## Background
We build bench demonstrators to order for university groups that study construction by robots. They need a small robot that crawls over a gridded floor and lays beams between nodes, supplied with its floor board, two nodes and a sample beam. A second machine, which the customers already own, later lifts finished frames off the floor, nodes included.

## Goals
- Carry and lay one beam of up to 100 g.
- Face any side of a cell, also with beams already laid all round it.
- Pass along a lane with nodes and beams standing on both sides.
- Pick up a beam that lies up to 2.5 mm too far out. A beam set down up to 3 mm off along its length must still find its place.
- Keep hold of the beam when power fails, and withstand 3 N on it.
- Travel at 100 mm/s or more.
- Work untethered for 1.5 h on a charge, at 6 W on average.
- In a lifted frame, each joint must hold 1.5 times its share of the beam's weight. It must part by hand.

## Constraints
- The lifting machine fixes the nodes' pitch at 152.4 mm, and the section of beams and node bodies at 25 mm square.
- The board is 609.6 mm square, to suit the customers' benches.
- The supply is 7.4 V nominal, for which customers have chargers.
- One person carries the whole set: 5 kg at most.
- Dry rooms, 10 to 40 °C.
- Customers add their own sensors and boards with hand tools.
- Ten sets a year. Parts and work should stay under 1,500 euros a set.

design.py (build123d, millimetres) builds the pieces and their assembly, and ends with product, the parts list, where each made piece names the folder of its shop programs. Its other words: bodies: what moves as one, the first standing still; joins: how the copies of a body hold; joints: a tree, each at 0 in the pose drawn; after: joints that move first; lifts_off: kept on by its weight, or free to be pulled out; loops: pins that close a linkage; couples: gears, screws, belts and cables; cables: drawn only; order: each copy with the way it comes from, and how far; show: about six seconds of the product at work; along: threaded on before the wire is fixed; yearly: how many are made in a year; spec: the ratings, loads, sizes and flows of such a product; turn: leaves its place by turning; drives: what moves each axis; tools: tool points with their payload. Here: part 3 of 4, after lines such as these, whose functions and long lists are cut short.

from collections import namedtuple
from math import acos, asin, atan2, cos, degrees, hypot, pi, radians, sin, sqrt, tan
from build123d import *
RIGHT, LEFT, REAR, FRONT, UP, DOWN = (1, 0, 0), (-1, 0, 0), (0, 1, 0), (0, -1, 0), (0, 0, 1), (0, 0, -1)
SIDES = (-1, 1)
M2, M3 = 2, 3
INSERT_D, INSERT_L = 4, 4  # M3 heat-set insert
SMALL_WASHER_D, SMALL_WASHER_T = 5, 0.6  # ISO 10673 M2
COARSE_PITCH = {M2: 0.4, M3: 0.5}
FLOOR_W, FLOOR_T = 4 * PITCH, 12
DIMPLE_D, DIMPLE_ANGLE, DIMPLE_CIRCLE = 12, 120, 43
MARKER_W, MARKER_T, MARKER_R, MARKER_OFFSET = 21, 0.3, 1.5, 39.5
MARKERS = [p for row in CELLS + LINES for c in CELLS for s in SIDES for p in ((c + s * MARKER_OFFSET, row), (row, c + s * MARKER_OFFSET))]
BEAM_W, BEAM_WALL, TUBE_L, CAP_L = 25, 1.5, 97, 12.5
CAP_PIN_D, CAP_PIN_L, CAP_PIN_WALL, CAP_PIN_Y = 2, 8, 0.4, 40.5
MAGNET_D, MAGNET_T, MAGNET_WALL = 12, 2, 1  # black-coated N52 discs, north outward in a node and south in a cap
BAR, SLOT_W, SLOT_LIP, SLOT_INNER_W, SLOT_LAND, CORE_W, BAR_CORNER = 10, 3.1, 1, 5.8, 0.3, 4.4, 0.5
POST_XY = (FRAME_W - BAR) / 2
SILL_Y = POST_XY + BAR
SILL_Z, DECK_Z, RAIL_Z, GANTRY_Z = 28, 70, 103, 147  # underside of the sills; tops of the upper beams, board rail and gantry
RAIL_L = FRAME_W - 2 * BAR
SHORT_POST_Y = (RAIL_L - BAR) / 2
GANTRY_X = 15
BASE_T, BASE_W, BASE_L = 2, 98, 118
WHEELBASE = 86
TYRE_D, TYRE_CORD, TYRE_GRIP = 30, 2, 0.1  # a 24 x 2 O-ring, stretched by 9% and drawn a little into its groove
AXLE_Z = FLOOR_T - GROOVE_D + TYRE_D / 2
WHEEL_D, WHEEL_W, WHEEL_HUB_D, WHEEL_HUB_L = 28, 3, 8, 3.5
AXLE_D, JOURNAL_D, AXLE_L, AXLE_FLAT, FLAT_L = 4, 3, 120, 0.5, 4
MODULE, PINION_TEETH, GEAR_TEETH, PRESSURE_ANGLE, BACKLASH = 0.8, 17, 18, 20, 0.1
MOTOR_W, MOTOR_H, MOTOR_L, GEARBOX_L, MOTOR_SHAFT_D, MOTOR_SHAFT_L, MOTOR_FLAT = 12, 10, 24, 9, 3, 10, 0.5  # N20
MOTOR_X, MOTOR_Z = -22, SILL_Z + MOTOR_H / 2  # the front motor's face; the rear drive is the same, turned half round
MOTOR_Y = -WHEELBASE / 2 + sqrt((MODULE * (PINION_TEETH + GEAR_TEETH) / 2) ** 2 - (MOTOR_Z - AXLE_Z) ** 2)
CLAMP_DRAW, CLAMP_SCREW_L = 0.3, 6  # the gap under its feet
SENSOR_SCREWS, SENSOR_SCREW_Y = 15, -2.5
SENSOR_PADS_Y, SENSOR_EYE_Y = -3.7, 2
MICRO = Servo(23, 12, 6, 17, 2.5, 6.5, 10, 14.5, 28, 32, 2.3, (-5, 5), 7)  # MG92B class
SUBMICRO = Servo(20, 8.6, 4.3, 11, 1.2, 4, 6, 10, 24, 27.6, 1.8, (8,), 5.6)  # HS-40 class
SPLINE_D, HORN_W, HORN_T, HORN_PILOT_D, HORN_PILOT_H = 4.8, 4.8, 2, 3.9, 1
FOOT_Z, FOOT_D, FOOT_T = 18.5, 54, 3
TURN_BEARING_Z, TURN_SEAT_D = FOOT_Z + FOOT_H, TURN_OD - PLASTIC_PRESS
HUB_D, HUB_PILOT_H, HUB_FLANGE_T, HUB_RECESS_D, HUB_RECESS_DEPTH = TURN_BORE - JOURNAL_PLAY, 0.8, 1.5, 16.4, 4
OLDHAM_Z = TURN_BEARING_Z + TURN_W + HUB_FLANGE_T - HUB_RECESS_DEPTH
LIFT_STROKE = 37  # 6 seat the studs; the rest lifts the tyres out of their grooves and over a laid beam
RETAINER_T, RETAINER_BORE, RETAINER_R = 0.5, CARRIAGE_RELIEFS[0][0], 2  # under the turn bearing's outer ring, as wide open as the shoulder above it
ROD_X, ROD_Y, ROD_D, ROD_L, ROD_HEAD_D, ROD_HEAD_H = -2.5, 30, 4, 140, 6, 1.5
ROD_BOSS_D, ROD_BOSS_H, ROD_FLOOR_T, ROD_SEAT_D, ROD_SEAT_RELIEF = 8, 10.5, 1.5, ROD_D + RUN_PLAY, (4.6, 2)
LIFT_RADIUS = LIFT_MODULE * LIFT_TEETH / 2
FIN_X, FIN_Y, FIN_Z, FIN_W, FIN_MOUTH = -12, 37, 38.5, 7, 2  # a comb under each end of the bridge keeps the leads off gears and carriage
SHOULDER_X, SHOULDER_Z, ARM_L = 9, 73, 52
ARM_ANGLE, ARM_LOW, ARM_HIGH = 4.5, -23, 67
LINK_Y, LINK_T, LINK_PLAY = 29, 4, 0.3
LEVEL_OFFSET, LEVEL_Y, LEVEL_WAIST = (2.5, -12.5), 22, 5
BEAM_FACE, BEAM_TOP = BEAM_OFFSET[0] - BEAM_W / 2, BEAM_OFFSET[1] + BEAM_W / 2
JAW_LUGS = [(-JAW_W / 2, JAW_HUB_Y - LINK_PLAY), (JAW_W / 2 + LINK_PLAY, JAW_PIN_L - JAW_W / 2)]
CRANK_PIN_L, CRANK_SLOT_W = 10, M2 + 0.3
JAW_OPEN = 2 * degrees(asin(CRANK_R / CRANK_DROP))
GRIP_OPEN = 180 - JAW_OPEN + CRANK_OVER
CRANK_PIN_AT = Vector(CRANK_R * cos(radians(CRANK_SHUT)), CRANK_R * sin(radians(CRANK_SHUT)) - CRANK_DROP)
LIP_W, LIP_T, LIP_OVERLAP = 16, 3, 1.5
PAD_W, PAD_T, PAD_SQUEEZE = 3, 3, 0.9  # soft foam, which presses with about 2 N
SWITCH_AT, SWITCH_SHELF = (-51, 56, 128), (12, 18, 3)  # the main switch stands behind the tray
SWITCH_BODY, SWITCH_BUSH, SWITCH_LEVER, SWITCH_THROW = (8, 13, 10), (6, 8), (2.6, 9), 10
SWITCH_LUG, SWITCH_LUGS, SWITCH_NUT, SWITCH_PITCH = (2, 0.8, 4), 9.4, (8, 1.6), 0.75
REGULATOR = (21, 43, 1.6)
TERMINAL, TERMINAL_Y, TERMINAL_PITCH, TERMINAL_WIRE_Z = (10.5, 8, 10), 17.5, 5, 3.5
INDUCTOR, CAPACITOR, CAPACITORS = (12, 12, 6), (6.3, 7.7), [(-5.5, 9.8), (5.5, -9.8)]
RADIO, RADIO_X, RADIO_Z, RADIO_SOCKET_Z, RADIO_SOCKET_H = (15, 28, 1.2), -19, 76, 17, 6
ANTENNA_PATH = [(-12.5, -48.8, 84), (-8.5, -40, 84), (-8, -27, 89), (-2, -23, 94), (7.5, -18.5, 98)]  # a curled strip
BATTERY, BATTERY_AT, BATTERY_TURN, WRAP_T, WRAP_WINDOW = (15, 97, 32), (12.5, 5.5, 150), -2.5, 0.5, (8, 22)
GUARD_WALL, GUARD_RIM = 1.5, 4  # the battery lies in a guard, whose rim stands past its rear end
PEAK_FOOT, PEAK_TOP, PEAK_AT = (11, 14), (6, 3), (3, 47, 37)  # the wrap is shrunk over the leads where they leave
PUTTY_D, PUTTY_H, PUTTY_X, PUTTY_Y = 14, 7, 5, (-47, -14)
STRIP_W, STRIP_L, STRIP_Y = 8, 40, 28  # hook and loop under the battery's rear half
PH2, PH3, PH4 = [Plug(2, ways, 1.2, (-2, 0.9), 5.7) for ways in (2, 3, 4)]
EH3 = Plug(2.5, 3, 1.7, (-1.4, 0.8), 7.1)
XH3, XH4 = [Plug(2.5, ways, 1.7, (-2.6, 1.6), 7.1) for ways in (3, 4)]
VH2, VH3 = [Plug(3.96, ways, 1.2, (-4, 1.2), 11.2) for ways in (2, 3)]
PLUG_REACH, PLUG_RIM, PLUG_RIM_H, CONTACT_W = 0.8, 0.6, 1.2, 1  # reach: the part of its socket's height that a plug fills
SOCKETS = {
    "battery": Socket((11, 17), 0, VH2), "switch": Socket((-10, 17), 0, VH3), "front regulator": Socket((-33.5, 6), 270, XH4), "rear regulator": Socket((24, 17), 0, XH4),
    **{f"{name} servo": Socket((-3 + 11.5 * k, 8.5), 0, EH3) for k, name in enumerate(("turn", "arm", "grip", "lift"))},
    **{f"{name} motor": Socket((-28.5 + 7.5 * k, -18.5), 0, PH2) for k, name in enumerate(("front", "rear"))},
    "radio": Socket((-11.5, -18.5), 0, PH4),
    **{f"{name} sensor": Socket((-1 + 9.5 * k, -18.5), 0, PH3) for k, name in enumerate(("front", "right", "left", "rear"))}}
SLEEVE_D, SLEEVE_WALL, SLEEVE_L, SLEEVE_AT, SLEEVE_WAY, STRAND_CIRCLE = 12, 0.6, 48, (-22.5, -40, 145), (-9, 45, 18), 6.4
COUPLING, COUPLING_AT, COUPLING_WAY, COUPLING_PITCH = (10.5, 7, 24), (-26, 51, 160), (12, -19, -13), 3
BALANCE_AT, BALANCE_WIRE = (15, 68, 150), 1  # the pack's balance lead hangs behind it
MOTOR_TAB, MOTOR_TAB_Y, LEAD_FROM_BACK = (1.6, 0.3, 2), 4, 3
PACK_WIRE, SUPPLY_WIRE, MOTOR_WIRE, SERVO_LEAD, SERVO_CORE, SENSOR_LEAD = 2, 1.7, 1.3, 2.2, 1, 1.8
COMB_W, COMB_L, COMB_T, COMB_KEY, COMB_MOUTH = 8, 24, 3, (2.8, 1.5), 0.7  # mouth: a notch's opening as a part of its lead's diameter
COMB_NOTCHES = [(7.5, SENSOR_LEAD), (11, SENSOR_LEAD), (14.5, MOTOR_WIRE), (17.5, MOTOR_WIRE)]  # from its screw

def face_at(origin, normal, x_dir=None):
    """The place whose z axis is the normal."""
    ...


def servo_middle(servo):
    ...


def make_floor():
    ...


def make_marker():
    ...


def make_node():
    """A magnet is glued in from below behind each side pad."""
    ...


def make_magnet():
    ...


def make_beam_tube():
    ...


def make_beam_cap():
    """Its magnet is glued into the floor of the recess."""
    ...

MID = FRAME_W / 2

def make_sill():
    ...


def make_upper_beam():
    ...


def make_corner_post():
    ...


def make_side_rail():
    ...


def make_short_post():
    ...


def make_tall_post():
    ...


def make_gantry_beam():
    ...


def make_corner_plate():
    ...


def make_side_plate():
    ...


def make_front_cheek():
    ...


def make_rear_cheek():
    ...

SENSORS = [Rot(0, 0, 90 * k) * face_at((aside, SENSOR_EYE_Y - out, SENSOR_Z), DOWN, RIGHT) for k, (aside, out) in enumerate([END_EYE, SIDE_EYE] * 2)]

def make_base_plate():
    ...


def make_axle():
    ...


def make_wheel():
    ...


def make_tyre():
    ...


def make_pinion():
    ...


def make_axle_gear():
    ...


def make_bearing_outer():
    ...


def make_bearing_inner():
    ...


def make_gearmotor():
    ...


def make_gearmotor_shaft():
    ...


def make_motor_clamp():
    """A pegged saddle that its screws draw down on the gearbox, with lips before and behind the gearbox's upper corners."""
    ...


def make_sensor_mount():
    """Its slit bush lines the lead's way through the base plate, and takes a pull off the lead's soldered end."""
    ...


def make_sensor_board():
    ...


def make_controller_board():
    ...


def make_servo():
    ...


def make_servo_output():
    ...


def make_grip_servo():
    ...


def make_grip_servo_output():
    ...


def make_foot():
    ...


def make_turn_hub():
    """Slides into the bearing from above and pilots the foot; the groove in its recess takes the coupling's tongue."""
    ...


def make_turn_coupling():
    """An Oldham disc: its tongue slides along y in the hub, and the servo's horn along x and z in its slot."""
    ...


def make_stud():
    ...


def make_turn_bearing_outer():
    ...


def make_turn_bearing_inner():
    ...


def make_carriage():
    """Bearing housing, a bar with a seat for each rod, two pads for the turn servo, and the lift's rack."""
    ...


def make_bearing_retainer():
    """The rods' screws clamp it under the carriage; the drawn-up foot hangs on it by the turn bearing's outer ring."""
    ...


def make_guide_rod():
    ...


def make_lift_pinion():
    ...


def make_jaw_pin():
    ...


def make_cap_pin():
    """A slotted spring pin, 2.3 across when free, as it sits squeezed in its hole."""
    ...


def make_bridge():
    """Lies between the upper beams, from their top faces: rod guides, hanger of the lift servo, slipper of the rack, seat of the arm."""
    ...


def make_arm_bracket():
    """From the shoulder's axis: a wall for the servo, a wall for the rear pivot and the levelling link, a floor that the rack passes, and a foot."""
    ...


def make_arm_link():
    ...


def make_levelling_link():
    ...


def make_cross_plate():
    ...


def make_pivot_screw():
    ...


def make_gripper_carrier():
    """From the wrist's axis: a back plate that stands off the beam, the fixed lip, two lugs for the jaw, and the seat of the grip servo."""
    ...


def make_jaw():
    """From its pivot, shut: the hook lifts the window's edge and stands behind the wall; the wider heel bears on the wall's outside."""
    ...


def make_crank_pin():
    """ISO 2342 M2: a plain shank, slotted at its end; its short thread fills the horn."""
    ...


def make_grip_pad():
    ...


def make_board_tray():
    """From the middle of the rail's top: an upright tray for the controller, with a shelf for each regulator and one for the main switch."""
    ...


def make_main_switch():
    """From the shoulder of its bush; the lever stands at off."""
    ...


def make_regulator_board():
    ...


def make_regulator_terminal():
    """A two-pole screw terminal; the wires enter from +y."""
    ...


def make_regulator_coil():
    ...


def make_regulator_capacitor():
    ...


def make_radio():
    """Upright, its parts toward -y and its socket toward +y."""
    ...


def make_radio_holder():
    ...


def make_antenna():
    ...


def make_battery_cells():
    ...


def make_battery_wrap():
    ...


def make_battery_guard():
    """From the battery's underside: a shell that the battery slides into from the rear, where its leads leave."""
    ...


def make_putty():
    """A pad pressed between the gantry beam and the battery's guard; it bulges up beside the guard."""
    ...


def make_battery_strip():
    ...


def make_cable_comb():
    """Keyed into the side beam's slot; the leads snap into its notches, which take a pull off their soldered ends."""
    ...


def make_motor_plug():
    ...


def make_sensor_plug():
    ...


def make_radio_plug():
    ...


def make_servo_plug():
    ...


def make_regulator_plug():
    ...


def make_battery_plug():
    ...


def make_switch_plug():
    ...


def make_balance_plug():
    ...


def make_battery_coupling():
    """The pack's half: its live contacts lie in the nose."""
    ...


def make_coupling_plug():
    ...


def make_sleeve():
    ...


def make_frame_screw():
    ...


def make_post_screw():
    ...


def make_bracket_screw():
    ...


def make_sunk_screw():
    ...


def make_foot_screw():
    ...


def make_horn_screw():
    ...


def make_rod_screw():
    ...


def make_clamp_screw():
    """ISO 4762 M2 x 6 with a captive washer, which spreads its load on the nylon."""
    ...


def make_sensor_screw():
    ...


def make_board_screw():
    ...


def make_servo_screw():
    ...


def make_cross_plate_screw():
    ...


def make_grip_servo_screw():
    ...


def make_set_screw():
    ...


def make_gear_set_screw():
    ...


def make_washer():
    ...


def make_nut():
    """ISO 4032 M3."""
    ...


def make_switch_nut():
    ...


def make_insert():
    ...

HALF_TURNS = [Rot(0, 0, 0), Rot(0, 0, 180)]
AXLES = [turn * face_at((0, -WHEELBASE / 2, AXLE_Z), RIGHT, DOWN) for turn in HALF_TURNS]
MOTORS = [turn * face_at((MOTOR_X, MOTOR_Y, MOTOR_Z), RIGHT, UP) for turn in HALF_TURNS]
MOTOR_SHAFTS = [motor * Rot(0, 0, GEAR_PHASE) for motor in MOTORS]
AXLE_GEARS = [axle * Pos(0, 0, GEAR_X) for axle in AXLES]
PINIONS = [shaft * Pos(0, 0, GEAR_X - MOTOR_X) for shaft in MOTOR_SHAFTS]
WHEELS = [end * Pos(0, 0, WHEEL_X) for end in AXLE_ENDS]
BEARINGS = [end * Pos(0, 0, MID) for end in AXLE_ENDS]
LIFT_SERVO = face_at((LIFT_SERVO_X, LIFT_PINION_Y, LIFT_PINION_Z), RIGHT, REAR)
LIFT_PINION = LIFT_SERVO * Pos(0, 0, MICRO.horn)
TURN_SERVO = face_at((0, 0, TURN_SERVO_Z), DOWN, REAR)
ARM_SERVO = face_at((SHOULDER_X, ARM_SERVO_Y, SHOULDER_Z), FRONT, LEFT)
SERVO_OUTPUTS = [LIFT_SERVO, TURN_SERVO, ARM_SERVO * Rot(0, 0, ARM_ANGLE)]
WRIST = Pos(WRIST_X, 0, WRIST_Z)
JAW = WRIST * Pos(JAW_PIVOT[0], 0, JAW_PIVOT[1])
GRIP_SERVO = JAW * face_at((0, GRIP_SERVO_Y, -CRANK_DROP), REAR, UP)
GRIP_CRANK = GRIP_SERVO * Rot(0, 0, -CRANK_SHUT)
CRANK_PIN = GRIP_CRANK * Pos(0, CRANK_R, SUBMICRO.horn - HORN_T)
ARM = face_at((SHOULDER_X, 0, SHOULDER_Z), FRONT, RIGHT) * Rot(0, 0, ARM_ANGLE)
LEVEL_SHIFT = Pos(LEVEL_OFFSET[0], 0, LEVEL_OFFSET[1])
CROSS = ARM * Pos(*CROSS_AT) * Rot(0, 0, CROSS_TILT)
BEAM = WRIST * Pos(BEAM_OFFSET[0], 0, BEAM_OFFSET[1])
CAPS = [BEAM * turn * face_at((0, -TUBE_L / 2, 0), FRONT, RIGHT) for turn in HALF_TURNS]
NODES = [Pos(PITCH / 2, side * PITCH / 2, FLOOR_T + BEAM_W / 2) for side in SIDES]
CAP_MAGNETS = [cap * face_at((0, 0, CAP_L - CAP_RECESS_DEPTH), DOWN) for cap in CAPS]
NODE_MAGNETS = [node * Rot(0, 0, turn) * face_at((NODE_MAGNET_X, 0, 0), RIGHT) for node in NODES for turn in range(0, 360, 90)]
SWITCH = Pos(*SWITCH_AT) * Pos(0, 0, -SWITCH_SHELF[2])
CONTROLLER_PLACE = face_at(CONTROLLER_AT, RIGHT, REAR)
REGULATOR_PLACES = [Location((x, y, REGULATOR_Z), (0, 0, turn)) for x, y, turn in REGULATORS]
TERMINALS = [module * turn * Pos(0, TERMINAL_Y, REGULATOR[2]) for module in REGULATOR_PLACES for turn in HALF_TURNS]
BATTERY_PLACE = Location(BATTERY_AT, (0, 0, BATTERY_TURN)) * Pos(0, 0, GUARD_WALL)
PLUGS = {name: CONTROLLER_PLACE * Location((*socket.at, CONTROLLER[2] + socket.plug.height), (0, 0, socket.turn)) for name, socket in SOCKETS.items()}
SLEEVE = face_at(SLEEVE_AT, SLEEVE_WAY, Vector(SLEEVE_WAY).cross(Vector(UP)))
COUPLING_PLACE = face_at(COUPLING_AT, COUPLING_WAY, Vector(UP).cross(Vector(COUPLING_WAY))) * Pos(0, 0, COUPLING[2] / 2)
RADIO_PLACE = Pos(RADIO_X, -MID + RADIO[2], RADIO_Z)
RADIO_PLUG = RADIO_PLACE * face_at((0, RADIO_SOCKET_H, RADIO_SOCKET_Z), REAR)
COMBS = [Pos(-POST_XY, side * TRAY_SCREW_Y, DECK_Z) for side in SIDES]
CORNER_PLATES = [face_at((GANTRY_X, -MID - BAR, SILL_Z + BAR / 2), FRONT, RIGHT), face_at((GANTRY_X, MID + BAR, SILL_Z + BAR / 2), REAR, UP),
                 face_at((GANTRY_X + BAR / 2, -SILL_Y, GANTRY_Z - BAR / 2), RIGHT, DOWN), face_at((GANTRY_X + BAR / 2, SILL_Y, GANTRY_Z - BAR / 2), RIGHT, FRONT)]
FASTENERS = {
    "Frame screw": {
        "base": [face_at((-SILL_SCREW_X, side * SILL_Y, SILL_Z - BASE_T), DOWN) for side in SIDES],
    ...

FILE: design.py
def fitted(name, piece):
    """All copies of a fastener, in their places."""
    return [place * piece for places in FASTENERS[name].values() for place in places]


def plugged(plug):
    return [PLUGS[name] for name, socket in SOCKETS.items() if socket.plug == plug]


def at_each(places, piece):
    return [place * piece for place in places]


if __name__ == "__main__":
    assembly = Compound(children=[
        Location() * make_floor(),  # Floor-1
        *at_each([Pos(x, y, FLOOR_T - MARKER_T) for x, y in MARKERS], make_marker()),  # Marker
        *at_each(NODES, make_node()),  # Node
        BEAM * make_beam_tube(),  # Beam tube-1
        *at_each(CAPS, make_beam_cap()),  # Beam cap
        *at_each(CAP_MAGNETS + NODE_MAGNETS, make_magnet()),  # Magnet
        *at_each([BEAM * Pos(0, side * CAP_PIN_Y, BEAM_W / 2 - CAP_PIN_L) for side in SIDES], make_cap_pin()),  # Cap pin
        Pos(0, 0, SILL_Z - BASE_T) * make_base_plate(),  # Base plate-1
        *at_each([face_at((-MID, side * SILL_Y, SILL_Z + BAR / 2), RIGHT, REAR) for side in SIDES], make_sill()),  # Sill
        *at_each([Pos(u * POST_XY, v * POST_XY, SILL_Z) for u in SIDES for v in SIDES], make_corner_post()),  # Corner post
        *at_each([face_at((-MID, side * POST_XY, DECK_Z - BAR / 2), RIGHT, REAR) for side in SIDES], make_upper_beam()),  # Upper beam
        *at_each([face_at((-POST_XY, -RAIL_L / 2, top - BAR / 2), REAR, RIGHT) for top in (DECK_Z, RAIL_Z)], make_side_rail()),  # Side rail
        *at_each([Pos(-POST_XY, side * SHORT_POST_Y, DECK_Z) for side in SIDES], make_short_post()),  # Short post
        *at_each([Pos(GANTRY_X, side * SILL_Y, SILL_Z + BAR) for side in SIDES], make_tall_post()),  # Tall post
        face_at((GANTRY_X, -MID, GANTRY_Z - BAR / 2), REAR, RIGHT) * make_gantry_beam(),  # Gantry beam-1
        *at_each(CORNER_PLATES, make_corner_plate()),  # Corner plate
        face_at((-MID, 0, AXLE_Z), LEFT, FRONT) * make_side_plate(),  # Side plate-1
        face_at((MID, -WHEELBASE / 2, AXLE_Z), RIGHT, REAR) * make_front_cheek(),  # Front cheek-1
        face_at((MID, WHEELBASE / 2, AXLE_Z), RIGHT, REAR) * make_rear_cheek(),  # Rear cheek-1
        *at_each(AXLES, make_axle()),  # Axle
        *at_each(BEARINGS, make_bearing_outer()),  # Axle bearing outer
        *at_each(BEARINGS, make_bearing_inner()),  # Axle bearing inner
        *at_each(WHEELS, make_wheel()),  # Wheel
        *at_each([wheel * Pos(0, 0, WHEEL_W / 2) for wheel in WHEELS], make_tyre()),  # Tyre
        *at_each(AXLE_GEARS, make_axle_gear()),  # Axle gear
        *at_each(PINIONS, make_pinion()),  # Pinion
        *at_each(MOTORS, make_gearmotor()),  # Gearmotor
        *at_each(MOTOR_SHAFTS, make_gearmotor_shaft()),  # Gearmotor shaft
        *at_each([turn * Pos(MOTOR_X - GEARBOX_L / 2, MOTOR_Y, SILL_Z) for turn in HALF_TURNS], make_motor_clamp()),  # Motor clamp
        *at_each([sensor * face_at((0, SENSOR_SCREW_Y, 0), DOWN, RIGHT) for sensor in SENSORS], make_sensor_mount()),  # Sensor mount
        *at_each(SENSORS, make_sensor_board()),  # Sensor board
        Pos(0, 0, DECK_Z) * make_bridge(),  # Bridge-1
        *at_each([LIFT_SERVO, TURN_SERVO, ARM_SERVO], make_servo()),  # Servo
        *at_each(SERVO_OUTPUTS, make_servo_output()),  # Servo output
        LIFT_PINION * make_lift_pinion(),  # Lift pinion-1
        Pos(0, 0, TURN_BEARING_Z) * make_carriage(),  # Carriage-1
        *at_each([Pos(ROD_X, side * ROD_Y, TURN_BEARING_Z + ROD_FLOOR_T) for side in SIDES], make_guide_rod()),  # Guide rod
        Pos(0, 0, TURN_BEARING_Z) * make_turn_bearing_outer(),  # Turn bearing outer-1
        Pos(0, 0, TURN_BEARING_Z) * make_turn_bearing_inner(),  # Turn bearing inner-1
        Pos(0, 0, TURN_BEARING_Z - RETAINER_T) * make_bearing_retainer(),  # Bearing retainer-1
        Pos(0, 0, TURN_BEARING_Z - HUB_PILOT_H) * make_turn_hub(),  # Turn hub-1
        Pos(0, 0, OLDHAM_Z) * make_turn_coupling(),  # Turn coupling-1
        Pos(0, 0, FOOT_Z) * make_foot(),  # Foot-1
        *at_each([Rot(0, 0, turn) * Pos(DIMPLE_CIRCLE / 2, 0, FOOT_Z) for turn in range(0, 360, 90)], make_stud()),  # Stud
        Pos(SHOULDER_X, 0, SHOULDER_Z) * make_arm_bracket(),  # Arm bracket-1
        *at_each([ARM * Pos(0, 0, z) for z in (LINK_Y, -LINK_Y - LINK_T)], make_arm_link()),  # Arm link
        CROSS * make_cross_plate(),  # Cross plate-1
        LEVEL_SHIFT * ARM * Pos(0, 0, -LEVEL_Y - LINK_T) * make_levelling_link(),  # Levelling link-1
        WRIST * make_gripper_carrier(),  # Gripper carrier-1
        GRIP_SERVO * make_grip_servo(),  # Grip servo-1
        GRIP_CRANK * make_grip_servo_output(),  # Grip servo output-1
        CRANK_PIN * make_crank_pin(),  # Crank pin-1
        JAW * make_jaw(),  # Jaw-1
        JAW * face_at((0, JAW_LUGS[0][0], 0), REAR) * make_jaw_pin(),  # Jaw pin-1
        WRIST * Pos(BEAM_FACE + LIP_OVERLAP - PAD_W / 2, 0, BEAM_TOP - PAD_SQUEEZE) * make_grip_pad(),  # Grip pad-1
        Pos(-POST_XY, 0, RAIL_Z) * make_board_tray(),  # Board tray-1
        SWITCH * make_main_switch(),  # Main switch-1
        Pos(*SWITCH_AT) * make_switch_nut(),  # Switch nut-1
        CONTROLLER_PLACE * make_controller_board(),  # Controller board-1
        *at_each(REGULATOR_PLACES, make_regulator_board()),  # Regulator
        *at_each(TERMINALS, make_regulator_terminal()),  # Regulator terminal
        *at_each([module * Pos(0, 0, REGULATOR[2]) for module in REGULATOR_PLACES], make_regulator_coil()),  # Regulator coil
        *at_each([module * Pos(x, y, REGULATOR[2]) for module in REGULATOR_PLACES for x, y in CAPACITORS], make_regulator_capacitor()),  # Regulator capacitor
        Pos(RADIO_X, -POST_XY, DECK_Z) * make_radio_holder(),  # Radio holder-1
        RADIO_PLACE * make_radio(),  # Radio-1
        Pos(*ANTENNA_PATH[0]) * make_antenna(),  # Radio antenna-1
        *at_each([BATTERY_PLACE * Pos(PUTTY_X, y, GANTRY_Z - BATTERY_AT[2] - GUARD_WALL) for y in PUTTY_Y], make_putty()),  # Putty
        Pos(GANTRY_X, STRIP_Y, GANTRY_Z) * make_battery_strip(),  # Battery strip-1
        BATTERY_PLACE * make_battery_wrap(),  # Battery-1
        BATTERY_PLACE * make_battery_cells(),  # Battery cells-1
        BATTERY_PLACE * make_battery_guard(),  # Battery guard-1
        *at_each(plugged(PH2), make_motor_plug()),  # Motor plug
        *at_each(plugged(PH3), make_sensor_plug()),  # Sensor plug
        *at_each(plugged(PH4), make_radio_plug()),  # Radio plug
        *at_each(plugged(EH3), make_servo_plug()),  # Servo plug
        *at_each(plugged(XH4), make_regulator_plug()),  # Regulator plug
        *at_each(plugged(VH2), make_battery_plug()),  # Battery plug
        *at_each(plugged(VH3), make_switch_plug()),  # Switch plug
        Pos(*BALANCE_AT) * make_balance_plug(),  # Balance plug-1
        COUPLING_PLACE * Rot(180, 0, 0) * make_battery_coupling(),  # Battery coupling-1
        COUPLING_PLACE * make_coupling_plug(),  # Coupling plug-1
        SLEEVE * make_sleeve(),  # Sleeve-1
        *at_each(COMBS, make_cable_comb()),  # Cable comb
        *fitted("Frame screw", make_frame_screw()),  # Frame screw
        *fitted("Nut", make_nut()),  # Nut
        *fitted("Washer", make_washer()),  # Washer
        *fitted("Post screw", make_post_screw()),  # Post screw
        *fitted("Sunk screw", make_sunk_screw()),  # Sunk screw
        *fitted("Foot screw", make_foot_screw()),  # Foot screw
        *fitted("Rod screw", make_rod_screw()),  # Rod screw
        *fitted("Bracket screw", make_bracket_screw()),  # Bracket screw
        *fitted("Clamp screw", make_clamp_screw()),  # Clamp screw
        *fitted("Sensor screw", make_sensor_screw()),  # Sensor screw
        *fitted("Horn screw", make_horn_screw()),  # Horn screw
        *fitted("Servo screw", make_servo_screw()),  # Servo screw
        *fitted("Board screw", make_board_screw()),  # Board screw
        *fitted("Cross plate screw", make_cross_plate_screw()),  # Cross plate screw
        *fitted("Grip servo screw", make_grip_servo_screw()),  # Grip servo screw
        *fitted("Set screw", make_set_screw()),  # Set screw
        *fitted("Gear set screw", make_gear_set_screw()),  # Gear set screw
        *fitted("Pivot screw", make_pivot_screw()),  # Pivot screw
        *fitted("Insert", make_insert()),  # Insert
    ])


# ---------------------------------------------------------------- product

def copies(name, *numbers):
    return [f"{name}-{n}" for n in numbers]


def every(name, count):
    return copies(name, *range(1, count + 1))


def named(name, *joints):
    """The copies of a fastener that make those joints."""
    owners = [joint for joint, places in FASTENERS[name].items() for _ in places]
    return [f"{name}-{k + 1}" for k, joint in enumerate(owners) if joint in joints]


def xyz(vector):
    return [round(v, 4) + 0.0 for v in vector]


def point(place, *at):
    return xyz((place * Pos(*at)).position if at else place.position)


def put(names, way=None, travel=20, **more):
    step = {"put": [names] if isinstance(names, str) else names, **more}
    return {**step, "from": list(way), "travel": travel} if way else step


def drive_in(name, joint, travel=20):
    """The step that drives a joint's fasteners in along their axis."""
    return put(named(name, joint), xyz(FASTENERS[name][joint][0].z_axis.direction), travel)


def made(material, finish, **more):
    return {"material": material, "finish": finish, **more}


def bought(name, finish, grams, material, **more):
    return {"bought": name, "finish": finish, "grams": grams, "material": material, **more}


def thread(male, d, pitch, start, end):
    return {"male": male, "d": d, "pitch": pitch, "from": list(start), "to": list(end)}


def horn_threads(servo):
    return [thread(False, M2, COARSE_PITCH[M2], (0, y, servo.horn), (0, y, servo.horn - HORN_T)) for y in servo.horn_holes]


def hinge(name, on, moves, at, axis, **more):
    return {"name": name, "type": "hinge", "on": on, "moves": moves, "at": at, "axis": list(axis), **more}


EXTRUSION = made("aluminium 6063-T6", "black anodised")
BLACK_ACETAL = made("acetal (POM)", "#1c1b1d plastic")
BLACK_PRINT = made("PA12", "#1f1e20 plastic")
MADE = {
    "Floor": made("MDF", "#767373 paint"),
    "Marker": made("PET", "white plastic"),
    "Node": made("PA12", "#2c2b2d plastic"),
    "Beam tube": made("aluminium 6063-T6", "aluminium"),
    "Beam cap": made("PA12", "#2c2b2d plastic"),
    **dict.fromkeys(["Base plate", "Side plate", "Front cheek", "Rear cheek"], made("aluminium 5052-H32", "black anodised")),
    **dict.fromkeys(["Sill", "Corner post", "Upper beam", "Side rail", "Short post", "Tall post", "Gantry beam"], EXTRUSION),
    "Corner plate": made("stainless steel 304", "stainless steel"),
    **dict.fromkeys(["Arm link", "Levelling link", "Foot", "Axle gear", "Lift pinion", "Turn coupling"], BLACK_ACETAL),
    **dict.fromkeys(["Motor clamp", "Sensor mount", "Bridge", "Carriage", "Arm bracket", "Gripper carrier", "Jaw", "Radio holder", "Cable comb", "Battery guard"], BLACK_PRINT),
    "Axle": made("stainless steel 303", "stainless steel"),
    **dict.fromkeys(["Wheel", "Turn hub"], made("aluminium 6061-T6", "aluminium")),
    "Pinion": made("free-cutting steel 11SMnPb30", "blackened steel"),
    "Stud": made("brass C360", "brass"),
    "Guide rod": made("stainless steel 304", "stainless steel"),
    "Cross plate": made("PA12", "#666466 plastic"),
    "Grip pad": made("foam", "black rubber"),
    "Board tray": made("PA12", "#d9d3c5 plastic"),
    "Controller board": made("FR4", "#a3222c plastic"),
    "Sensor board": made("FR4", "#1c1b1d plastic"),
    "Bearing retainer": made("stainless steel 304", "stainless steel"),
}
GEARMOTOR = "N20 gear motor 6 V 150:1, 100 rpm, stall 0.2 N m and 0.7 A"
MICRO_SERVO = "micro servo MG92B 6 V with metal gears and an aluminium horn, stall 0.34 N m and 1.2 A"
GRIP_SERVO_NAME = "sub-micro servo HS-40 6 V with an aluminium horn, stall 0.075 N m and 0.5 A"
AXLE_BEARING = "flanged ball bearing F683ZZ 3 x 7 x 3"
REGULATOR_MODULE = "LM2596 step-down regulator module, set to 6 V, 3 A"
RADIO_MODULE = "Bluetooth serial module 5 V 20 mA with flexible antenna"
PACK = "lithium polymer battery 2S 7.4 V 1500 mAh with built-in protection board, 6 A, and balance lead"
PLUG_KINDS = {"Motor plug": ("PH", PH2), "Sensor plug": ("PH", PH3), "Radio plug": ("PH", PH4), "Servo plug": ("EH", EH3), "Regulator plug": ("XH", XH4), "Battery plug": ("VH", VH2), "Switch plug": ("VH", VH3)}
ALL_PLUGS = [copy for name, (series, plug) in PLUG_KINDS.items() for copy in every(name, len(plugged(plug)))]
BOUGHT = {
    "Cap pin": bought("slotted spring pin ISO 8752 2 x 8", "blackened steel", 0.1, "spring steel"),

    "Magnet": {"bought": f"MAGNET {MAGNET_D}x{MAGNET_T}", "finish": "#1c1b1d paint"},
    "Jaw pin": {"bought": "ISO2338 3x16"},
    "Crank pin": bought("slotted headless screw with shank ISO 2342 M2 x 10", "steel", 0.25, "steel", threads=[thread(True, M2, COARSE_PITCH[M2], (0, 0, HORN_T), (0, 0, 0))]),
    "Tyre": bought("O-ring 24 x 2 NBR 70, stretched on its wheel", "black rubber", 0.3, "rubber NBR"),
    "Axle bearing outer": bought(AXLE_BEARING, "steel", 0.35, "bearing steel 100Cr6"),
    "Axle bearing inner": bought(AXLE_BEARING, "steel", 0.15, "bearing steel 100Cr6"),
    "Turn bearing outer": {"bought": "BEARING 6804"},
    "Turn bearing inner": {"bought": "BEARING 6804"},
    "Gearmotor": bought(GEARMOTOR, "steel", 9, "steel"),
    "Gearmotor shaft": bought(GEARMOTOR, "steel", 1, "steel"),
    "Servo": bought(MICRO_SERVO, "#232227 plastic", 12.5, "PA6"),
    "Servo output": bought(MICRO_SERVO, "aluminium", 2, "aluminium", threads=horn_threads(MICRO)),
    "Grip servo": bought(GRIP_SERVO_NAME, "#232227 plastic", 4.3, "PA6"),
    "Grip servo output": bought(GRIP_SERVO_NAME, "aluminium", 0.8, "aluminium", threads=horn_threads(SUBMICRO)),
    "Regulator": bought(REGULATOR_MODULE, "#7f9b86 plastic", 4, "FR4"),
    "Regulator terminal": bought(REGULATOR_MODULE, "#5b84d6 plastic", 1.5, "PA6"),
    "Regulator coil": bought(REGULATOR_MODULE, "#8b8b8b plastic", 3.5, "ferrite"),
    "Regulator capacitor": bought(REGULATOR_MODULE, "aluminium", 0.4, "aluminium"),
    "Radio": bought(RADIO_MODULE, "#35a37f plastic", 2.5, "FR4"),
    "Radio antenna": bought(RADIO_MODULE, "#d9962f plastic", 0.3, "polyimide", flexible=True),
    "Battery": bought(PACK, "#ffab55 plastic", 4, "PVC"),
    "Battery cells": bought(PACK, "#d8d6d8 plastic", 86, "lithium polymer"),
    "Putty": bought("reusable adhesive putty", "#b4d4ec plastic", 1, "rubber"),
    **{name: bought(f"JST {series} plug, {plug.ways} ways", "#e6e2d8 plastic", 0.3, "PA6") for name, (series, plug) in PLUG_KINDS.items()},
    "Balance plug": bought("JST XH plug, 3 ways, on the pack's balance lead", "#e6e2d8 plastic", 0.3, "PA6"),
    **dict.fromkeys(["Battery coupling", "Coupling plug"], bought("XT30 connector pair 15 A, each half in a shrink sleeve", "#3a383b plastic", 1.5, "PA6")),
    "Main switch": bought("miniature toggle switch SPST 6 A 28 V DC", "steel", 4, "PA6", threads=[thread(True, SWITCH_BUSH[0], SWITCH_PITCH, (0, 0, 0), (0, 0, SWITCH_BUSH[1]))]),
    "Switch nut": bought("panel nut M6 x 0.75, 8 across flats", "steel", 0.4, "brass", threads=[thread(False, SWITCH_BUSH[0], SWITCH_PITCH, (0, 0, 0), (0, 0, SWITCH_NUT[1]))]),
    "Sleeve": bought("heat-shrink sleeve 12 mm", "#5d5b5e plastic", 1.2, "polyolefin"),
    "Battery strip": bought("self-adhesive hook and loop tape, 8 x 40", "#1c1b1d plastic", 0.4, "PA6"),
    "Frame screw": {"bought": "ISO7380 M3x10", "finish": "stainless steel"},
    "Nut": {"bought": "ISO4032 M3", "finish": "stainless steel"},
    "Washer": {"bought": "ISO7089 M3", "finish": "stainless steel"},
    "Post screw": {"bought": "ISO7380 M3x16", "finish": "stainless steel"},
    "Sunk screw": {"bought": "ISO10642 M3x10", "finish": "stainless steel"},
    "Foot screw": {"bought": "ISO10642 M3x8", "finish": "stainless steel"},
    "Rod screw": {"bought": "ISO7045 M2x6"},
    "Bracket screw": {"bought": "ISO7380 M3x8", "finish": "stainless steel"},
    "Clamp screw": bought("socket head screw and washer assembly ISO 10644 M2 x 6", "blackened steel", 0.4, "steel", threads=[thread(True, M2, COARSE_PITCH[M2], (0, 0, 0), (0, 0, SMALL_WASHER_T - CLAMP_SCREW_L))]),
    "Sensor screw": {"bought": "ISO7045 M2x12"},
    "Horn screw": {"bought": "ISO7045 M2x6"},
    "Servo screw": {"bought": "TAPPING 2.2x8"},
    "Board screw": {"bought": "TAPPING 2.2x6.5"},
    "Cross plate screw": {"bought": "TAPPING 2.2x9.5"},
    "Grip servo screw": {"bought": "TAPPING 1.7x5"},
    "Set screw": {"bought": "ISO4026 M2x3"},
    "Gear set screw": {"bought": "ISO4026 M2x5"},
    "Pivot screw": bought("low-head socket shoulder screw 4 x 4.5 M3", "stainless steel", 1, "stainless steel 304", threads=[thread(True, M3, COARSE_PITCH[M3], (0, 0, 0), (0, 0, -INSERT_L))]),
    "Insert": {"bought": "INSERT M3x4"},
}

COUNTS = {"Sill": 2, "Corner post": 4, "Upper beam": 2, "Side rail": 2, "Short post": 2, "Tall post": 2, "Corner plate": 4, "Axle bearing outer": 4, "Gearmotor": 2, "Motor clamp": 2,
          "Sensor mount": 4, "Sensor board": 4, "Regulator": 2, "Regulator terminal": 4, "Regulator coil": 2, "Regulator capacitor": 4, "Putty": 2, "Cable comb": 2}
CHASSIS = [copy for name, count in COUNTS.items() for copy in every(name, count)] + [
    "Base plate-1", "Gantry beam-1", "Side plate-1", "Front cheek-1", "Rear cheek-1", "Bridge-1", "Servo-1", "Servo-3", "Arm bracket-1", "Board tray-1", "Controller board-1",
    "Radio holder-1", "Radio-1", "Radio antenna-1", "Battery-1", "Battery cells-1", "Battery guard-1", "Battery strip-1", "Battery coupling-1", "Coupling plug-1", "Balance plug-1",
    "Main switch-1", "Switch nut-1", "Sleeve-1", *ALL_PLUGS,
    *[copy for name in ("Frame screw", "Nut", "Washer", "Post screw", "Sunk screw", "Bracket screw", "Clamp screw", "Sensor screw", "Board screw") for copy in named(name, *FASTENERS[name])],
    *named("Servo screw", "lift", "arm"), *named("Pivot screw", "shoulder", "level top"), *named("Insert", "shoulder", "level top", "bridge")]
GRIPPER_PIVOTS = ("wrist front", "wrist rear", "level end")
MAGNETS_OF = {"Beam cap-1": ["Magnet-1"], "Beam cap-2": ["Magnet-2"], "Node-1": copies("Magnet", 3, 4, 5, 6), "Node-2": copies("Magnet", 7, 8, 9, 10)}
ENDS = (("front", 1, (1, 2)), ("rear", 2, (3, 4)))


def axle_steps(k):
    """The gear lies in its opening in the base plate; the axle slides through it into the side plate's bearing."""
    return [put(f"Axle gear-{k}", xyz((AXLES[k - 1].position - MOTORS[k - 1].position).project_to_plane(Plane.YZ).normalized())),
            put(f"Axle-{k}", RIGHT, AXLE_L), drive_in("Gear set screw", f"gear {k}")]


def motor_steps(k):
    return {"group": f"motor {k}", "steps": [put([f"Gearmotor-{k}", f"Gearmotor shaft-{k}"]), put(f"Pinion-{k}", xyz(MOTORS[k - 1].z_axis.direction)), drive_in("Set screw", f"pinion {k}")]}


def plate_steps(plate, bearings, posts, joint, way):
    return {"group": plate, "steps": [put(f"{plate}-1"), *[put([f"Axle bearing outer-{k}", f"Axle bearing inner-{k}"], way) for k in bearings],
                                      put(copies("Corner post", *posts), way), drive_in("Sunk screw", joint), drive_in("Frame screw", joint)]}


def magnet_steps(piece, k, way):
    return {"group": f"{piece} {k}", "steps": [put(f"{piece}-{k}"), put(MAGNETS_OF[f"{piece}-{k}"], way, 30)]}


def wheel_steps(k):
    return {"group": f"wheel {k}", "steps": [put(f"Wheel-{k}"), put(f"Tyre-{k}", xyz(WHEELS[k - 1].z_axis.direction))]}


def regulator_parts(k):
    return [f"Regulator-{k}", f"Regulator coil-{k}", *copies("Regulator terminal", 2 * k - 1, 2 * k), *copies("Regulator capacitor", 2 * k - 1, 2 * k)]


ORDER = [
    put("Floor-1"),
    put(every("Marker", len(MARKERS)), UP),
    *[magnet_steps("Node", k, DOWN) for k in (1, 2)], put("@Node 1", UP), put("@Node 2", UP),
    *[motor_steps(k) for k in (1, 2)],
    *[wheel_steps(k) for k in (1, 2, 3, 4)],
    plate_steps("Side plate", (2, 3), (1, 2), "left posts", RIGHT), plate_steps("Front cheek", (1,), (3,), "front post", LEFT), plate_steps("Rear cheek", (4,), (4,), "rear post", LEFT),
    {"group": "foot", "steps": [put("Foot-1"), put(every("Stud", 4), DOWN)]},
    # The bearing's outer ring is pressed in on the bench; nothing is pressed on the built robot
    {"group": "turn bearing", "steps": [put(["Turn bearing outer-1", "Turn bearing inner-1"]), put("Turn hub-1", UP), put("Turn coupling-1", UP)]},
    {"group": "carriage", "steps": [put("Carriage-1"), put("@turn bearing", DOWN), put(["Servo-2", "Servo output-2"], UP, 70), drive_in("Servo screw", "turn", 60)]},
    {"group": "lift", "steps": [
        put("Bridge-1"), drive_in("Insert", "bridge"),
        put(["Servo-1", "Servo output-1"], RIGHT, 60), drive_in("Servo screw", "lift", 45),
        put("Lift pinion-1", RIGHT, 30), drive_in("Horn screw", "lift", 30),
        put("@carriage", RIGHT, 40), put(every("Guide rod", 2), UP, 70), put("Bearing retainer-1", DOWN), drive_in("Rod screw", "rods")]},
    magnet_steps("Beam cap", 1, FRONT), magnet_steps("Beam cap", 2, REAR),
    {"group": "beam", "steps": [put("Beam tube-1"), put("@Beam cap 1", FRONT), put("@Beam cap 2", REAR), put(every("Cap pin", 2), UP)]},
    {"group": "gripper", "steps": [
        put("Gripper carrier-1"), *[drive_in("Insert", joint) for joint in GRIPPER_PIVOTS], put("Grip pad-1", DOWN, 30),
        put(["Grip servo-1", "Grip servo output-1"], LEFT, 30), drive_in("Grip servo screw", "grip", 30), put("@beam", RIGHT),
        put("Jaw-1", turn={"at": point(JAW), "axis": list(REAR), "angle": JAW_OPEN}, path=[[-30, 0, 0]]), put("Jaw pin-1", REAR, 40), put("Crank pin-1", REAR, 45)]},
    {"group": "arm", "steps": [
        put("Arm bracket-1"), drive_in("Insert", "shoulder"), drive_in("Insert", "level top"),
        put(["Servo-3", "Servo output-3"], FRONT, 30), drive_in("Servo screw", "arm"),
        put("Arm link-1", FRONT), drive_in("Horn screw", "arm"),
        put("Cross plate-1", REAR, 70), drive_in("Cross plate screw", "front"),
        put("@gripper", RIGHT, 30), drive_in("Pivot screw", "wrist front"),
        put("Levelling link-1", REAR), drive_in("Pivot screw", "level top"), drive_in("Pivot screw", "level end"),
        put("Arm link-2", REAR), drive_in("Pivot screw", "shoulder"), drive_in("Pivot screw", "wrist rear"), drive_in("Cross plate screw", "rear")]},
    {"group": "tray", "steps": [put("Board tray-1"), put("Main switch-1", DOWN, 50), put("Switch nut-1", path=[[0, 0, 18], [0, 30, 0]])]},
    {"group": "coupling", "steps": [put("Coupling plug-1"), put("Battery coupling-1", xyz(-COUPLING_PLACE.z_axis.direction))]},
    {"group": "battery", "steps": [put("Battery guard-1"), put(["Battery-1", "Battery cells-1"], xyz((BATTERY_PLACE * face_at((0, 0, 0), REAR)).z_axis.direction), 110)]},
    {"group": "robot", "steps": [
        put("Base plate-1"),
        put(every("Sill", 2), UP), drive_in("Frame screw", "base"), drive_in("Washer", "sills"), drive_in("Post screw", "sills"), drive_in("Nut", "sills"),
        put("@motor 1", UP), put("@motor 2", UP), put(every("Motor clamp", 2), UP), drive_in("Clamp screw", "motors"),
        put("@Side plate", LEFT), drive_in("Sunk screw", "left sills"),
        *axle_steps(1), *axle_steps(2),
        put("@Front cheek", RIGHT), put("@Rear cheek", RIGHT), drive_in("Sunk screw", "right sills"),
        *[put(f"@wheel {k + 1}", xyz(wheel.z_axis.direction)) for k, wheel in enumerate(WHEELS)],
        drive_in("Set screw", "wheels 1"), drive_in("Set screw", "wheels 2"),
        put(every("Sensor mount", 4), DOWN), put(every("Sensor board", 4), DOWN), drive_in("Sensor screw", "sensors"),
        put(every("Upper beam", 2), UP, 45), drive_in("Washer", "posts", 50), drive_in("Post screw", "posts", 50),
        put("@lift", UP, 90), drive_in("Frame screw", "bridge", 110),
        put("@foot", DOWN), drive_in("Foot screw", "foot"),
        put("@arm", UP, 140), drive_in("Bracket screw", "arm", 110),
        put("Side rail-1", UP, 110), drive_in("Frame screw", "side beam"), put(every("Cable comb", 2), UP, 110), drive_in("Frame screw", "combs", 110),
        put(every("Short post", 2), UP, 100), drive_in("Frame screw", "short posts"),
        put("Side rail-2", UP, 80), drive_in("Frame screw", "rail"),
        put("@tray", UP, 70), drive_in("Frame screw", "tray", 70),
        put("Controller board-1", path=[[10, 0, 0], [0, -100, 0]]), drive_in("Board screw", "controller", 30),
        put(regulator_parts(1), UP), put(regulator_parts(2), UP), drive_in("Board screw", "regulators"),
        put("Radio holder-1", UP, 110), drive_in("Frame screw", "radio", 110), put(["Radio-1", "Radio antenna-1"], UP, 110),
        put(every("Tall post", 2), UP, 140),
        put("Corner plate-1", FRONT), drive_in("Frame screw", "front plate"), put("Corner plate-2", REAR), drive_in("Frame screw", "rear plate"),
        put("Gantry beam-1", UP, 40), put(copies("Corner plate", 3, 4), RIGHT, 50), drive_in("Frame screw", "gantry", 60),
        put([*every("Putty", 2), "Battery strip-1"], UP, 30), put("@battery", UP, 30),
        put(ALL_PLUGS, RIGHT, 15), put("Sleeve-1", UP, 50), put("@coupling", UP, 50), put("Balance plug-1", UP, 50)]},
    put("@robot", UP, 40),
]

ARM_UP, ARM_DOWN = ARM_HIGH - ARM_ANGLE, ARM_LOW - ARM_ANGLE
TRAVEL = (FLOOR_W - WHEELBASE - TYRE_D) / 2


def leaving(place, run):
    """A lead's end, and its first corner straight out from there."""
    return [place.position, (place * Pos(0, 0, run)).position]


def entering(place, run):
    return leaving(place, run)[::-1]


def contact(socket, pin=None):
    """Where a wire leaves a plug; a lead of several cores leaves by its middle."""
    plug = SOCKETS[socket].plug
    return PLUGS[socket] * Pos(plug.pitch * (pin - (plug.ways + 1) / 2) if pin else 0, 0, PLUG_RIM_H)


def clamp(terminal, side):
    return TERMINALS[terminal] * face_at((side * TERMINAL_PITCH / 2, 0, TERMINAL_WIRE_Z), REAR)


def motor_tab(k, side):
    return MOTORS[k] * face_at((MOTOR_TAB[0] / 2, side * MOTOR_TAB_Y, -MOTOR_L - MOTOR_TAB[2] / 2), RIGHT)


def servo_lead(place, servo, end):
    return place * face_at((servo_middle(servo) + end * servo.length / 2, 0, LEAD_FROM_BACK - servo.below), (end, 0, 0))


def sensor_pads(k):
    return SENSORS[k] * face_at((0, SENSOR_PADS_Y, 0), DOWN)


def through_fin(side, notch, before, after):
    """Leftward through a notch of the comb under the bridge."""
    return [(FIN_X + x, side * FIN_Y, FIN_Z + COMB_NOTCHES[notch][0]) for x in (before, -after)]


def through_comb(k, notch, below, above):
    return [(COMBS[k] * Pos(COMB_NOTCHES[notch][0], 0, z)).position for z in (-below, COMB_T + above)]


def pack_pole(side):
    return BATTERY_PLACE * Pos(*PEAK_AT) * Pos(side * COUPLING_PITCH / 2, 0, 0)


def coupling_pole(end, side):
    return COUPLING_PLACE * face_at((side * COUPLING_PITCH / 2, 0, end * COUPLING[2] / 2), (0, 0, end))


def balance_lead(k, finish):
    at = (k - 1) * XH3.pitch
    return lead(BALANCE_WIRE, finish, *leaving(BATTERY_PLACE * face_at((at / 2, BATTERY[1] / 2 - WRAP_T, BATTERY[2] / 2), REAR), 14), *entering(Pos(*BALANCE_AT) * Pos(at, 0, PLUG_RIM_H), 7))


def switch_lug(side):
    return SWITCH * face_at((0, side * SWITCH_LUGS / 2, -SWITCH_BODY[2] - SWITCH_LUG[2]), DOWN)


def strand(k, behind, before):
    """Forward through the sleeve, from a corner behind it to one before it."""
    return [(SLEEVE * Rot(0, 0, 72 * k) * Pos(0, STRAND_CIRCLE / 2, z)).position for z in (SLEEVE_L + behind, -before)]


def lead(d, finish, *way):
    """A cable laid round the corners of its way; a body's name says what carries the corners after it."""
    body, corners = "chassis", []
    for item in way:
        if isinstance(item, str):
            body = item
        else:
            corners.append((body, Vector(item)))
    legs = [b - a for (_, a), (_, b) in zip(corners, corners[1:])]
    room = [leg.length / (1 if k in (0, len(legs) - 1) else 2) for k, leg in enumerate(legs)]
    through = [(*corners[0], legs[0])]
    for k, (body, corner) in enumerate(corners[1:-1]):
        reach = min(room[k], room[k + 1], LONGEST_BEND)
        for leg, side in zip(legs[k:], SIDES):
            at = corner + leg.normalized() * side * reach
            if min((at - through[-1][1]).length, (at - corners[-1][1]).length) > d:
                through.append((body, at, leg))
    through.append((*corners[-1], legs[-1]))
    return {"d": d, "finish": finish, "through": [[body, xyz(at), xyz(heading.normalized())] for body, at, heading in through]}


def rolling_loop(carried, fixed):
    """Two stretches of one lead; the free loop between them rolls as the first one travels."""
    return {**carried, "through": carried["through"] + fixed["through"]}


def three_cores(bundle):
    """The supply, return and signal wires that lie together in a servo's lead."""
    side, ways = Vector(1, 1, 1), [[], [], []]
    for body, at, heading in bundle["through"]:
        along = Vector(heading)
        side = along.cross(side).cross(along).normalized()
        for k, way in enumerate(ways):
            way.append([body, xyz(Vector(at) + side.rotate(Axis((0, 0, 0), along), 120 * k) * (bundle["d"] - SERVO_CORE) / 2), heading])
    return [{**bundle, "d": SERVO_CORE, "through": way} for way in ways]


RED, BLACK = "#e2505a plastic", "#242225 plastic"
LONGEST_BEND = 16
CABLES = [
    # Battery to its coupling, and on to the controller
    lead(PACK_WIRE, RED, *leaving(pack_pole(1), 9), (-2, 70, 198), (-28, 69, 182), *entering(coupling_pole(-1, 1), 15)),
    lead(PACK_WIRE, BLACK, *leaving(pack_pole(-1), 7), (-3, 68, 196), (-25, 67, 182), *entering(coupling_pole(-1, -1), 12)),
    lead(PACK_WIRE, RED, *leaving(coupling_pole(1, 1), 9), (-14, 12, 140), *entering(contact("battery", 1), 8)),
    lead(PACK_WIRE, BLACK, *leaving(coupling_pole(1, -1), 7), (-17, 18, 144), *entering(contact("battery", 2), 8)),
    *[balance_lead(k, finish) for k, finish in enumerate((BLACK, BLACK, RED))],
    # Main switch
    lead(PACK_WIRE, RED, *leaving(switch_lug(-1), 9), (-31, 50, 102), (-19, 9, 128), *entering(contact("switch", 3), 6)),
    lead(PACK_WIRE, RED, *leaving(switch_lug(1), 11), (-30, 57, 100), (-17, 2, 126), *entering(contact("switch", 1), 12)),
    # Front regulator, in and out (both of its output wires are red); the spare length of the red wires is folded into the sleeve
    lead(SUPPLY_WIRE, RED, *leaving(clamp(0, -1), 9), (-42, 14, 166), *strand(0, 6, 5), (-31, -51, 124), (-21, -52, 116), (-13, -48, 126), (-17, -37, 138), *entering(contact("front regulator", 1), 13)),
    lead(SUPPLY_WIRE, BLACK, *leaving(clamp(0, 1), 9), (-37, 13, 160), (-34, 5, 148), (-29, -16, 140), *entering(contact("front regulator", 2), 7)),
    lead(SUPPLY_WIRE, RED, *leaving(clamp(1, -1), 13), (-63, -43, 146), (-52, -43, 133), (-40, -38, 124), (-29, -33, 124), *entering(contact("front regulator", 4), 9)),
    lead(SUPPLY_WIRE, RED, *leaving(clamp(1, 1), 11), (-61, -42, 150), (-48, -40, 153), (-34, -42, 143), *entering(contact("front regulator", 3), 8)),
    # Rear regulator, in and out
    lead(SUPPLY_WIRE, RED, *leaving(clamp(3, -1), 10), (-52, 9, 180), (-40, 22, 182), *strand(1, 13, 8), (-21, -65, 131), (-6, -52, 128), *strand(2, 9, 1)[::-1], (-28, 20, 158), *entering(contact("rear regulator", 1), 9)),
    lead(SUPPLY_WIRE, BLACK, *leaving(clamp(3, 1), 10), (-54, 9, 179), (-40, 28, 179), (-31, 30, 172), *entering(contact("rear regulator", 2), 9)),
    lead(SUPPLY_WIRE, RED, *leaving(clamp(2, 1), 10), (-40, 63, 166), (-39, 34, 169), *strand(3, 9, 10), (-25, -59, 126), (-40, -47, 135), *strand(4, 12, 4)[::-1], (-27, 26, 160), *entering(contact("rear regulator", 3), 11)),
    lead(SUPPLY_WIRE, BLACK, *leaving(clamp(2, -1), 11), (-54, 61, 151), (-33, 48, 149), *entering(contact("rear regulator", 4), 7)),
    # Motors: red goes to output A of its bridge, which is pin 1 of the front socket and pin 2 of the rear one
    lead(MOTOR_WIRE, RED, *leaving(motor_tab(0, 1), 16), *through_comb(0, 2, 14, 12), (-34, -29, 107), *entering(contact("front motor", 1), 4)),
    lead(MOTOR_WIRE, BLACK, *leaving(motor_tab(0, -1), 14), *through_comb(0, 3, 12, 10), (-30, -25, 102), *entering(contact("front motor", 2), 9)),
    lead(MOTOR_WIRE, RED, *leaving(motor_tab(1, 1), 12), (30, 37, 47), *through_fin(1, 2, 16, 10), *through_comb(1, 2, 11, 14), (-28, -8, 98), *entering(contact("rear motor", 2), 11)),
    lead(MOTOR_WIRE, BLACK, *leaving(motor_tab(1, -1), 13), (33, 37, 50), *through_fin(1, 3, 16, 9), *through_comb(1, 3, 9, 14), (-26, -10, 95), *entering(contact("rear motor", 1), 13)),
    # Servos; the leads of the turn and grip servos hang in a slack loop
    *three_cores(lead(SERVO_LEAD, BLACK, *leaving(servo_lead(LIFT_SERVO, MICRO, 1), 7), (-36, 19, 62), (-32, 9, 86), (-26, 34, 121), *entering(contact("lift servo"), 10))),
    *three_cores(rolling_loop(
        lead(SERVO_LEAD, BLACK, "carriage", *leaving(servo_lead(TURN_SERVO, MICRO, 1), 7), (-12, 25, 66), (-11, 24, 130)),
        lead(SERVO_LEAD, BLACK, (-2, -22, 113), (-3, -23, 99), (-23, -10, 101), (-22, -5, 128), *entering(contact("turn servo"), 13)))),
    *three_cores(lead(SERVO_LEAD, BLACK, *leaving(servo_lead(ARM_SERVO, MICRO, 1), 14), (-13, 2, 108), (-15, 6, 125), *entering(contact("arm servo"), 14))),
    *three_cores(lead(SERVO_LEAD, BLACK, "gripper", *leaving(servo_lead(GRIP_SERVO, SUBMICRO, 1), 6), (53, -17, 82), "arm", (52, 18, 77), (27, 22, 70), "chassis", (5, 5, 75), (-13, 3, 104), (-14, 10, 124), *entering(contact("grip servo"), 14))),
    # Floor sensors (three cores) and radio (four cores), each lead drawn as one round cable
    lead(SENSOR_LEAD, BLACK, *leaving(sensor_pads(0), 29), *through_fin(-1, 0, -4, 13), *through_comb(0, 1, 8, 9), (-33, 0, 98), *entering(contact("front sensor"), 8)),
    lead(SENSOR_LEAD, BLACK, *leaving(sensor_pads(1), 20), (20, 20, 44), *through_fin(1, 1, 22, 12), *through_comb(1, 1, 11, 12), (-32, 10, 98), *entering(contact("right sensor"), 8)),
    lead(SENSOR_LEAD, BLACK, *leaving(sensor_pads(3), 16), *through_comb(0, 0, 30, 15), (-36, 4, 94), *entering(contact("left sensor"), 9)),
    lead(SENSOR_LEAD, BLACK, *leaving(sensor_pads(2), 29), *through_fin(1, 0, -4, 13), *through_comb(1, 0, 13, 14), *entering(contact("rear sensor"), 13)),
    lead(SENSOR_LEAD, BLACK, *leaving(RADIO_PLUG, 12), (-22, -14, 102), *entering(contact("radio"), 15)),
]

product = {
    "name": "Beam placing robot",
    "yearly": 10,
    "pieces": {**{name: {"folder": name.lower().replace(" ", "_"), **piece} for name, piece in MADE.items()}, **BOUGHT},
    "bodies": {
        "floor": ["Floor-1"],
        "foot": ["Foot-1", *every("Stud", 4), *every("Foot screw", 2), "Turn hub-1", "Turn bearing inner-1", "Turn coupling-1", "Servo output-2"],
        "carriage": ["Carriage-1", *every("Guide rod", 2), *every("Rod screw", 2), "Turn bearing outer-1", "Bearing retainer-1", "Servo-2", *named("Servo screw", "turn")],
        "chassis": CHASSIS,
        "lift pinion": ["Lift pinion-1", "Servo output-1", *named("Horn screw", "lift")],
        **{f"{end} wheels": [f"Axle-{k}", f"Axle gear-{k}", *[copy for name in ("Wheel", "Tyre", "Axle bearing inner") for copy in copies(name, *pair)], f"Gear set screw-{k}", *named("Set screw", f"wheels {k}")] for end, k, pair in ENDS},
        **{f"{end} pinion": [f"Gearmotor shaft-{k}", f"Pinion-{k}", *named("Set screw", f"pinion {k}")] for end, k, pair in ENDS},
        "arm": [*every("Arm link", 2), "Cross plate-1", "Servo output-3", *named("Horn screw", "arm"), *every("Cross plate screw", 2)],
        "levelling link": ["Levelling link-1"],
        "gripper": ["Gripper carrier-1", "Grip servo-1", "Grip pad-1", "Jaw pin-1", *every("Grip servo screw", 2), *named("Pivot screw", *GRIPPER_PIVOTS), *named("Insert", *GRIPPER_PIVOTS),
                    "Beam tube-1", *every("Beam cap", 2), *every("Cap pin", 2), *every("Magnet", 2)],
        "grip crank": ["Grip servo output-1", "Crank pin-1"],
        "jaw": ["Jaw-1"],
    },
    "joins": [
        *[[marker, "Floor-1", "glue"] for marker in every("Marker", len(MARKERS))],
        *[[node, "Floor-1", "rests"] for node in every("Node", 2)],
        *[[magnet, piece, "glue"] for piece, magnets in MAGNETS_OF.items() for magnet in magnets],
        *[[f"Cap pin-{k}", f"Beam cap-{k}", "press"] for k in (1, 2)],
        *[[f"Axle bearing outer-{k}", plate, "press"] for k, plate in ((1, "Front cheek-1"), (2, "Side plate-1"), (3, "Side plate-1"), (4, "Rear cheek-1"))],
        *[[stud, "Foot-1", "press"] for stud in every("Stud", 4)],
        ["Turn bearing outer-1", "Carriage-1", "press"], ["Jaw pin-1", "Gripper carrier-1", "press"],
        # The inserts are knurled and pressed in hot
        *[[insert, owner, "press"] for owner, joints in (("Bridge-1", ("bridge",)), ("Arm bracket-1", ("shoulder", "level top")), ("Gripper carrier-1", GRIPPER_PIVOTS)) for insert in named("Insert", *joints)],
        ["Grip pad-1", "Gripper carrier-1", "glue"], ["Radio-1", "Radio holder-1", "glue"],  # cyanoacrylate; double-sided tape
        *[[f"Motor clamp-{k}", f"Gearmotor-{k}", "clamp"] for k in (1, 2)],
        *[[pad, other, "glue"] for pad in (*every("Putty", 2), "Battery strip-1") for other in ("Gantry beam-1", "Battery guard-1")],
        ["Battery-1", "Battery guard-1", "glue"],  # silicone
    ],
    # The pinion pushes the foot down: the first 6 mm of the stroke bring its studs into the dimples, the other 31 lift the tyres over a laid beam.
    # The wheels carry and guide the robot along any pair of grooves, either way and without end; the slide is one lane of this board
    # With the foot drawn up, the turn servo swings it back for the next quarter turn. The controller ramps each turn over a second, so the studs stay in their dimples.
    "joints": [
        {"name": "travel", "type": "slide", "on": "floor", "moves": "foot", "at": [0, 0, FLOOR_T], "axis": list(REAR), "range": [-TRAVEL, TRAVEL], "lifts_off": True, "after": {"arm": ARM_UP}},
        hinge("turn", "foot", "carriage", [0, 0, TURN_BEARING_Z], UP, range=[-90, 90], after={"arm": ARM_UP, "lift": LIFT_STROKE}),
        {"name": "lift", "type": "slide", "on": "carriage", "moves": "chassis", "at": [ROD_X, 0, DECK_Z], "axis": list(UP), "range": [0, LIFT_STROKE]},
        hinge("lift servo", "chassis", "lift pinion", point(LIFT_PINION), LEFT),
        *[hinge(f"{end} axle", "chassis", f"{end} wheels", point(AXLES[k - 1]), LEFT) for end, k, pair in ENDS],
        *[hinge(f"{end} motor", "chassis", f"{end} pinion", point(MOTORS[k - 1]), LEFT) for end, k, pair in ENDS],
        hinge("arm", "chassis", "arm", point(ARM), FRONT, range=[ARM_DOWN, ARM_UP]),
        hinge("level", "chassis", "levelling link", point(LEVEL_SHIFT * ARM, 0, 0, -LEVEL_Y), FRONT),
        hinge("wrist", "arm", "gripper", point(WRIST), FRONT),
        hinge("grip", "gripper", "grip crank", point(GRIP_CRANK), FRONT, range=[0, GRIP_OPEN]),
        hinge("jaw", "gripper", "jaw", point(JAW), REAR),
    ],
    "loops": [
        {"between": ["levelling link", "gripper"], "at": point(LEVEL_SHIFT * WRIST, 0, LEVEL_Y, 0), "axis": list(FRONT)},
        {"between": ["jaw", "grip crank"], "type": "slot", "at": point(CRANK_PIN, 0, 0, CRANK_PIN_L / 2), "axis": list(REAR), "along": xyz(Vector(CRANK_PIN_AT.X, 0, CRANK_PIN_AT.Y).normalized())},
    ],
    "couples": [
        *[{"follows": f"{end} axle", "drive": "travel", "between": ["Floor-1", f"Tyre-{pair[0]}"], "friction": True, "ratio": degrees(2 / TYRE_D)} for end, k, pair in ENDS],
        *[{"follows": f"{end} motor", "drive": f"{end} axle", "ratio": -GEAR_TEETH / PINION_TEETH, "between": [f"Pinion-{k}", f"Axle gear-{k}"]} for end, k, pair in ENDS],
        {"follows": "lift servo", "drive": "lift", "ratio": degrees(1 / LIFT_RADIUS), "between": ["Lift pinion-1", "Carriage-1"]},
    ],
    # Torques are those of each motor's gearing, without the losses of the spur pair and of the lift's rack and guides
    "drives": [
        *[{"joint": f"{end} axle", "by": [f"Gearmotor-{k}", f"Gearmotor shaft-{k}"], "rated": 0.05, "peak": 0.2, "speed": 560} for end, k, pair in ENDS],
        {"joint": "lift", "by": ["Servo-1", "Servo output-1"], "rated": 12, "peak": 26, "speed": 30},
        {"joint": "turn", "by": ["Servo-2", "Servo output-2"], "rated": 0.16, "peak": 0.34, "speed": 90},
        {"joint": "arm", "by": ["Servo-3", "Servo output-3"], "rated": 0.16, "peak": 0.34, "speed": 60},
        {"joint": "grip", "by": ["Grip servo-1", "Grip servo output-1"], "rated": 0.04, "peak": 0.075, "speed": 300},
    ],
    "tools": [{"on": "Gripper carrier-1", "at": point(BEAM), "payload_kg": 0.1}],
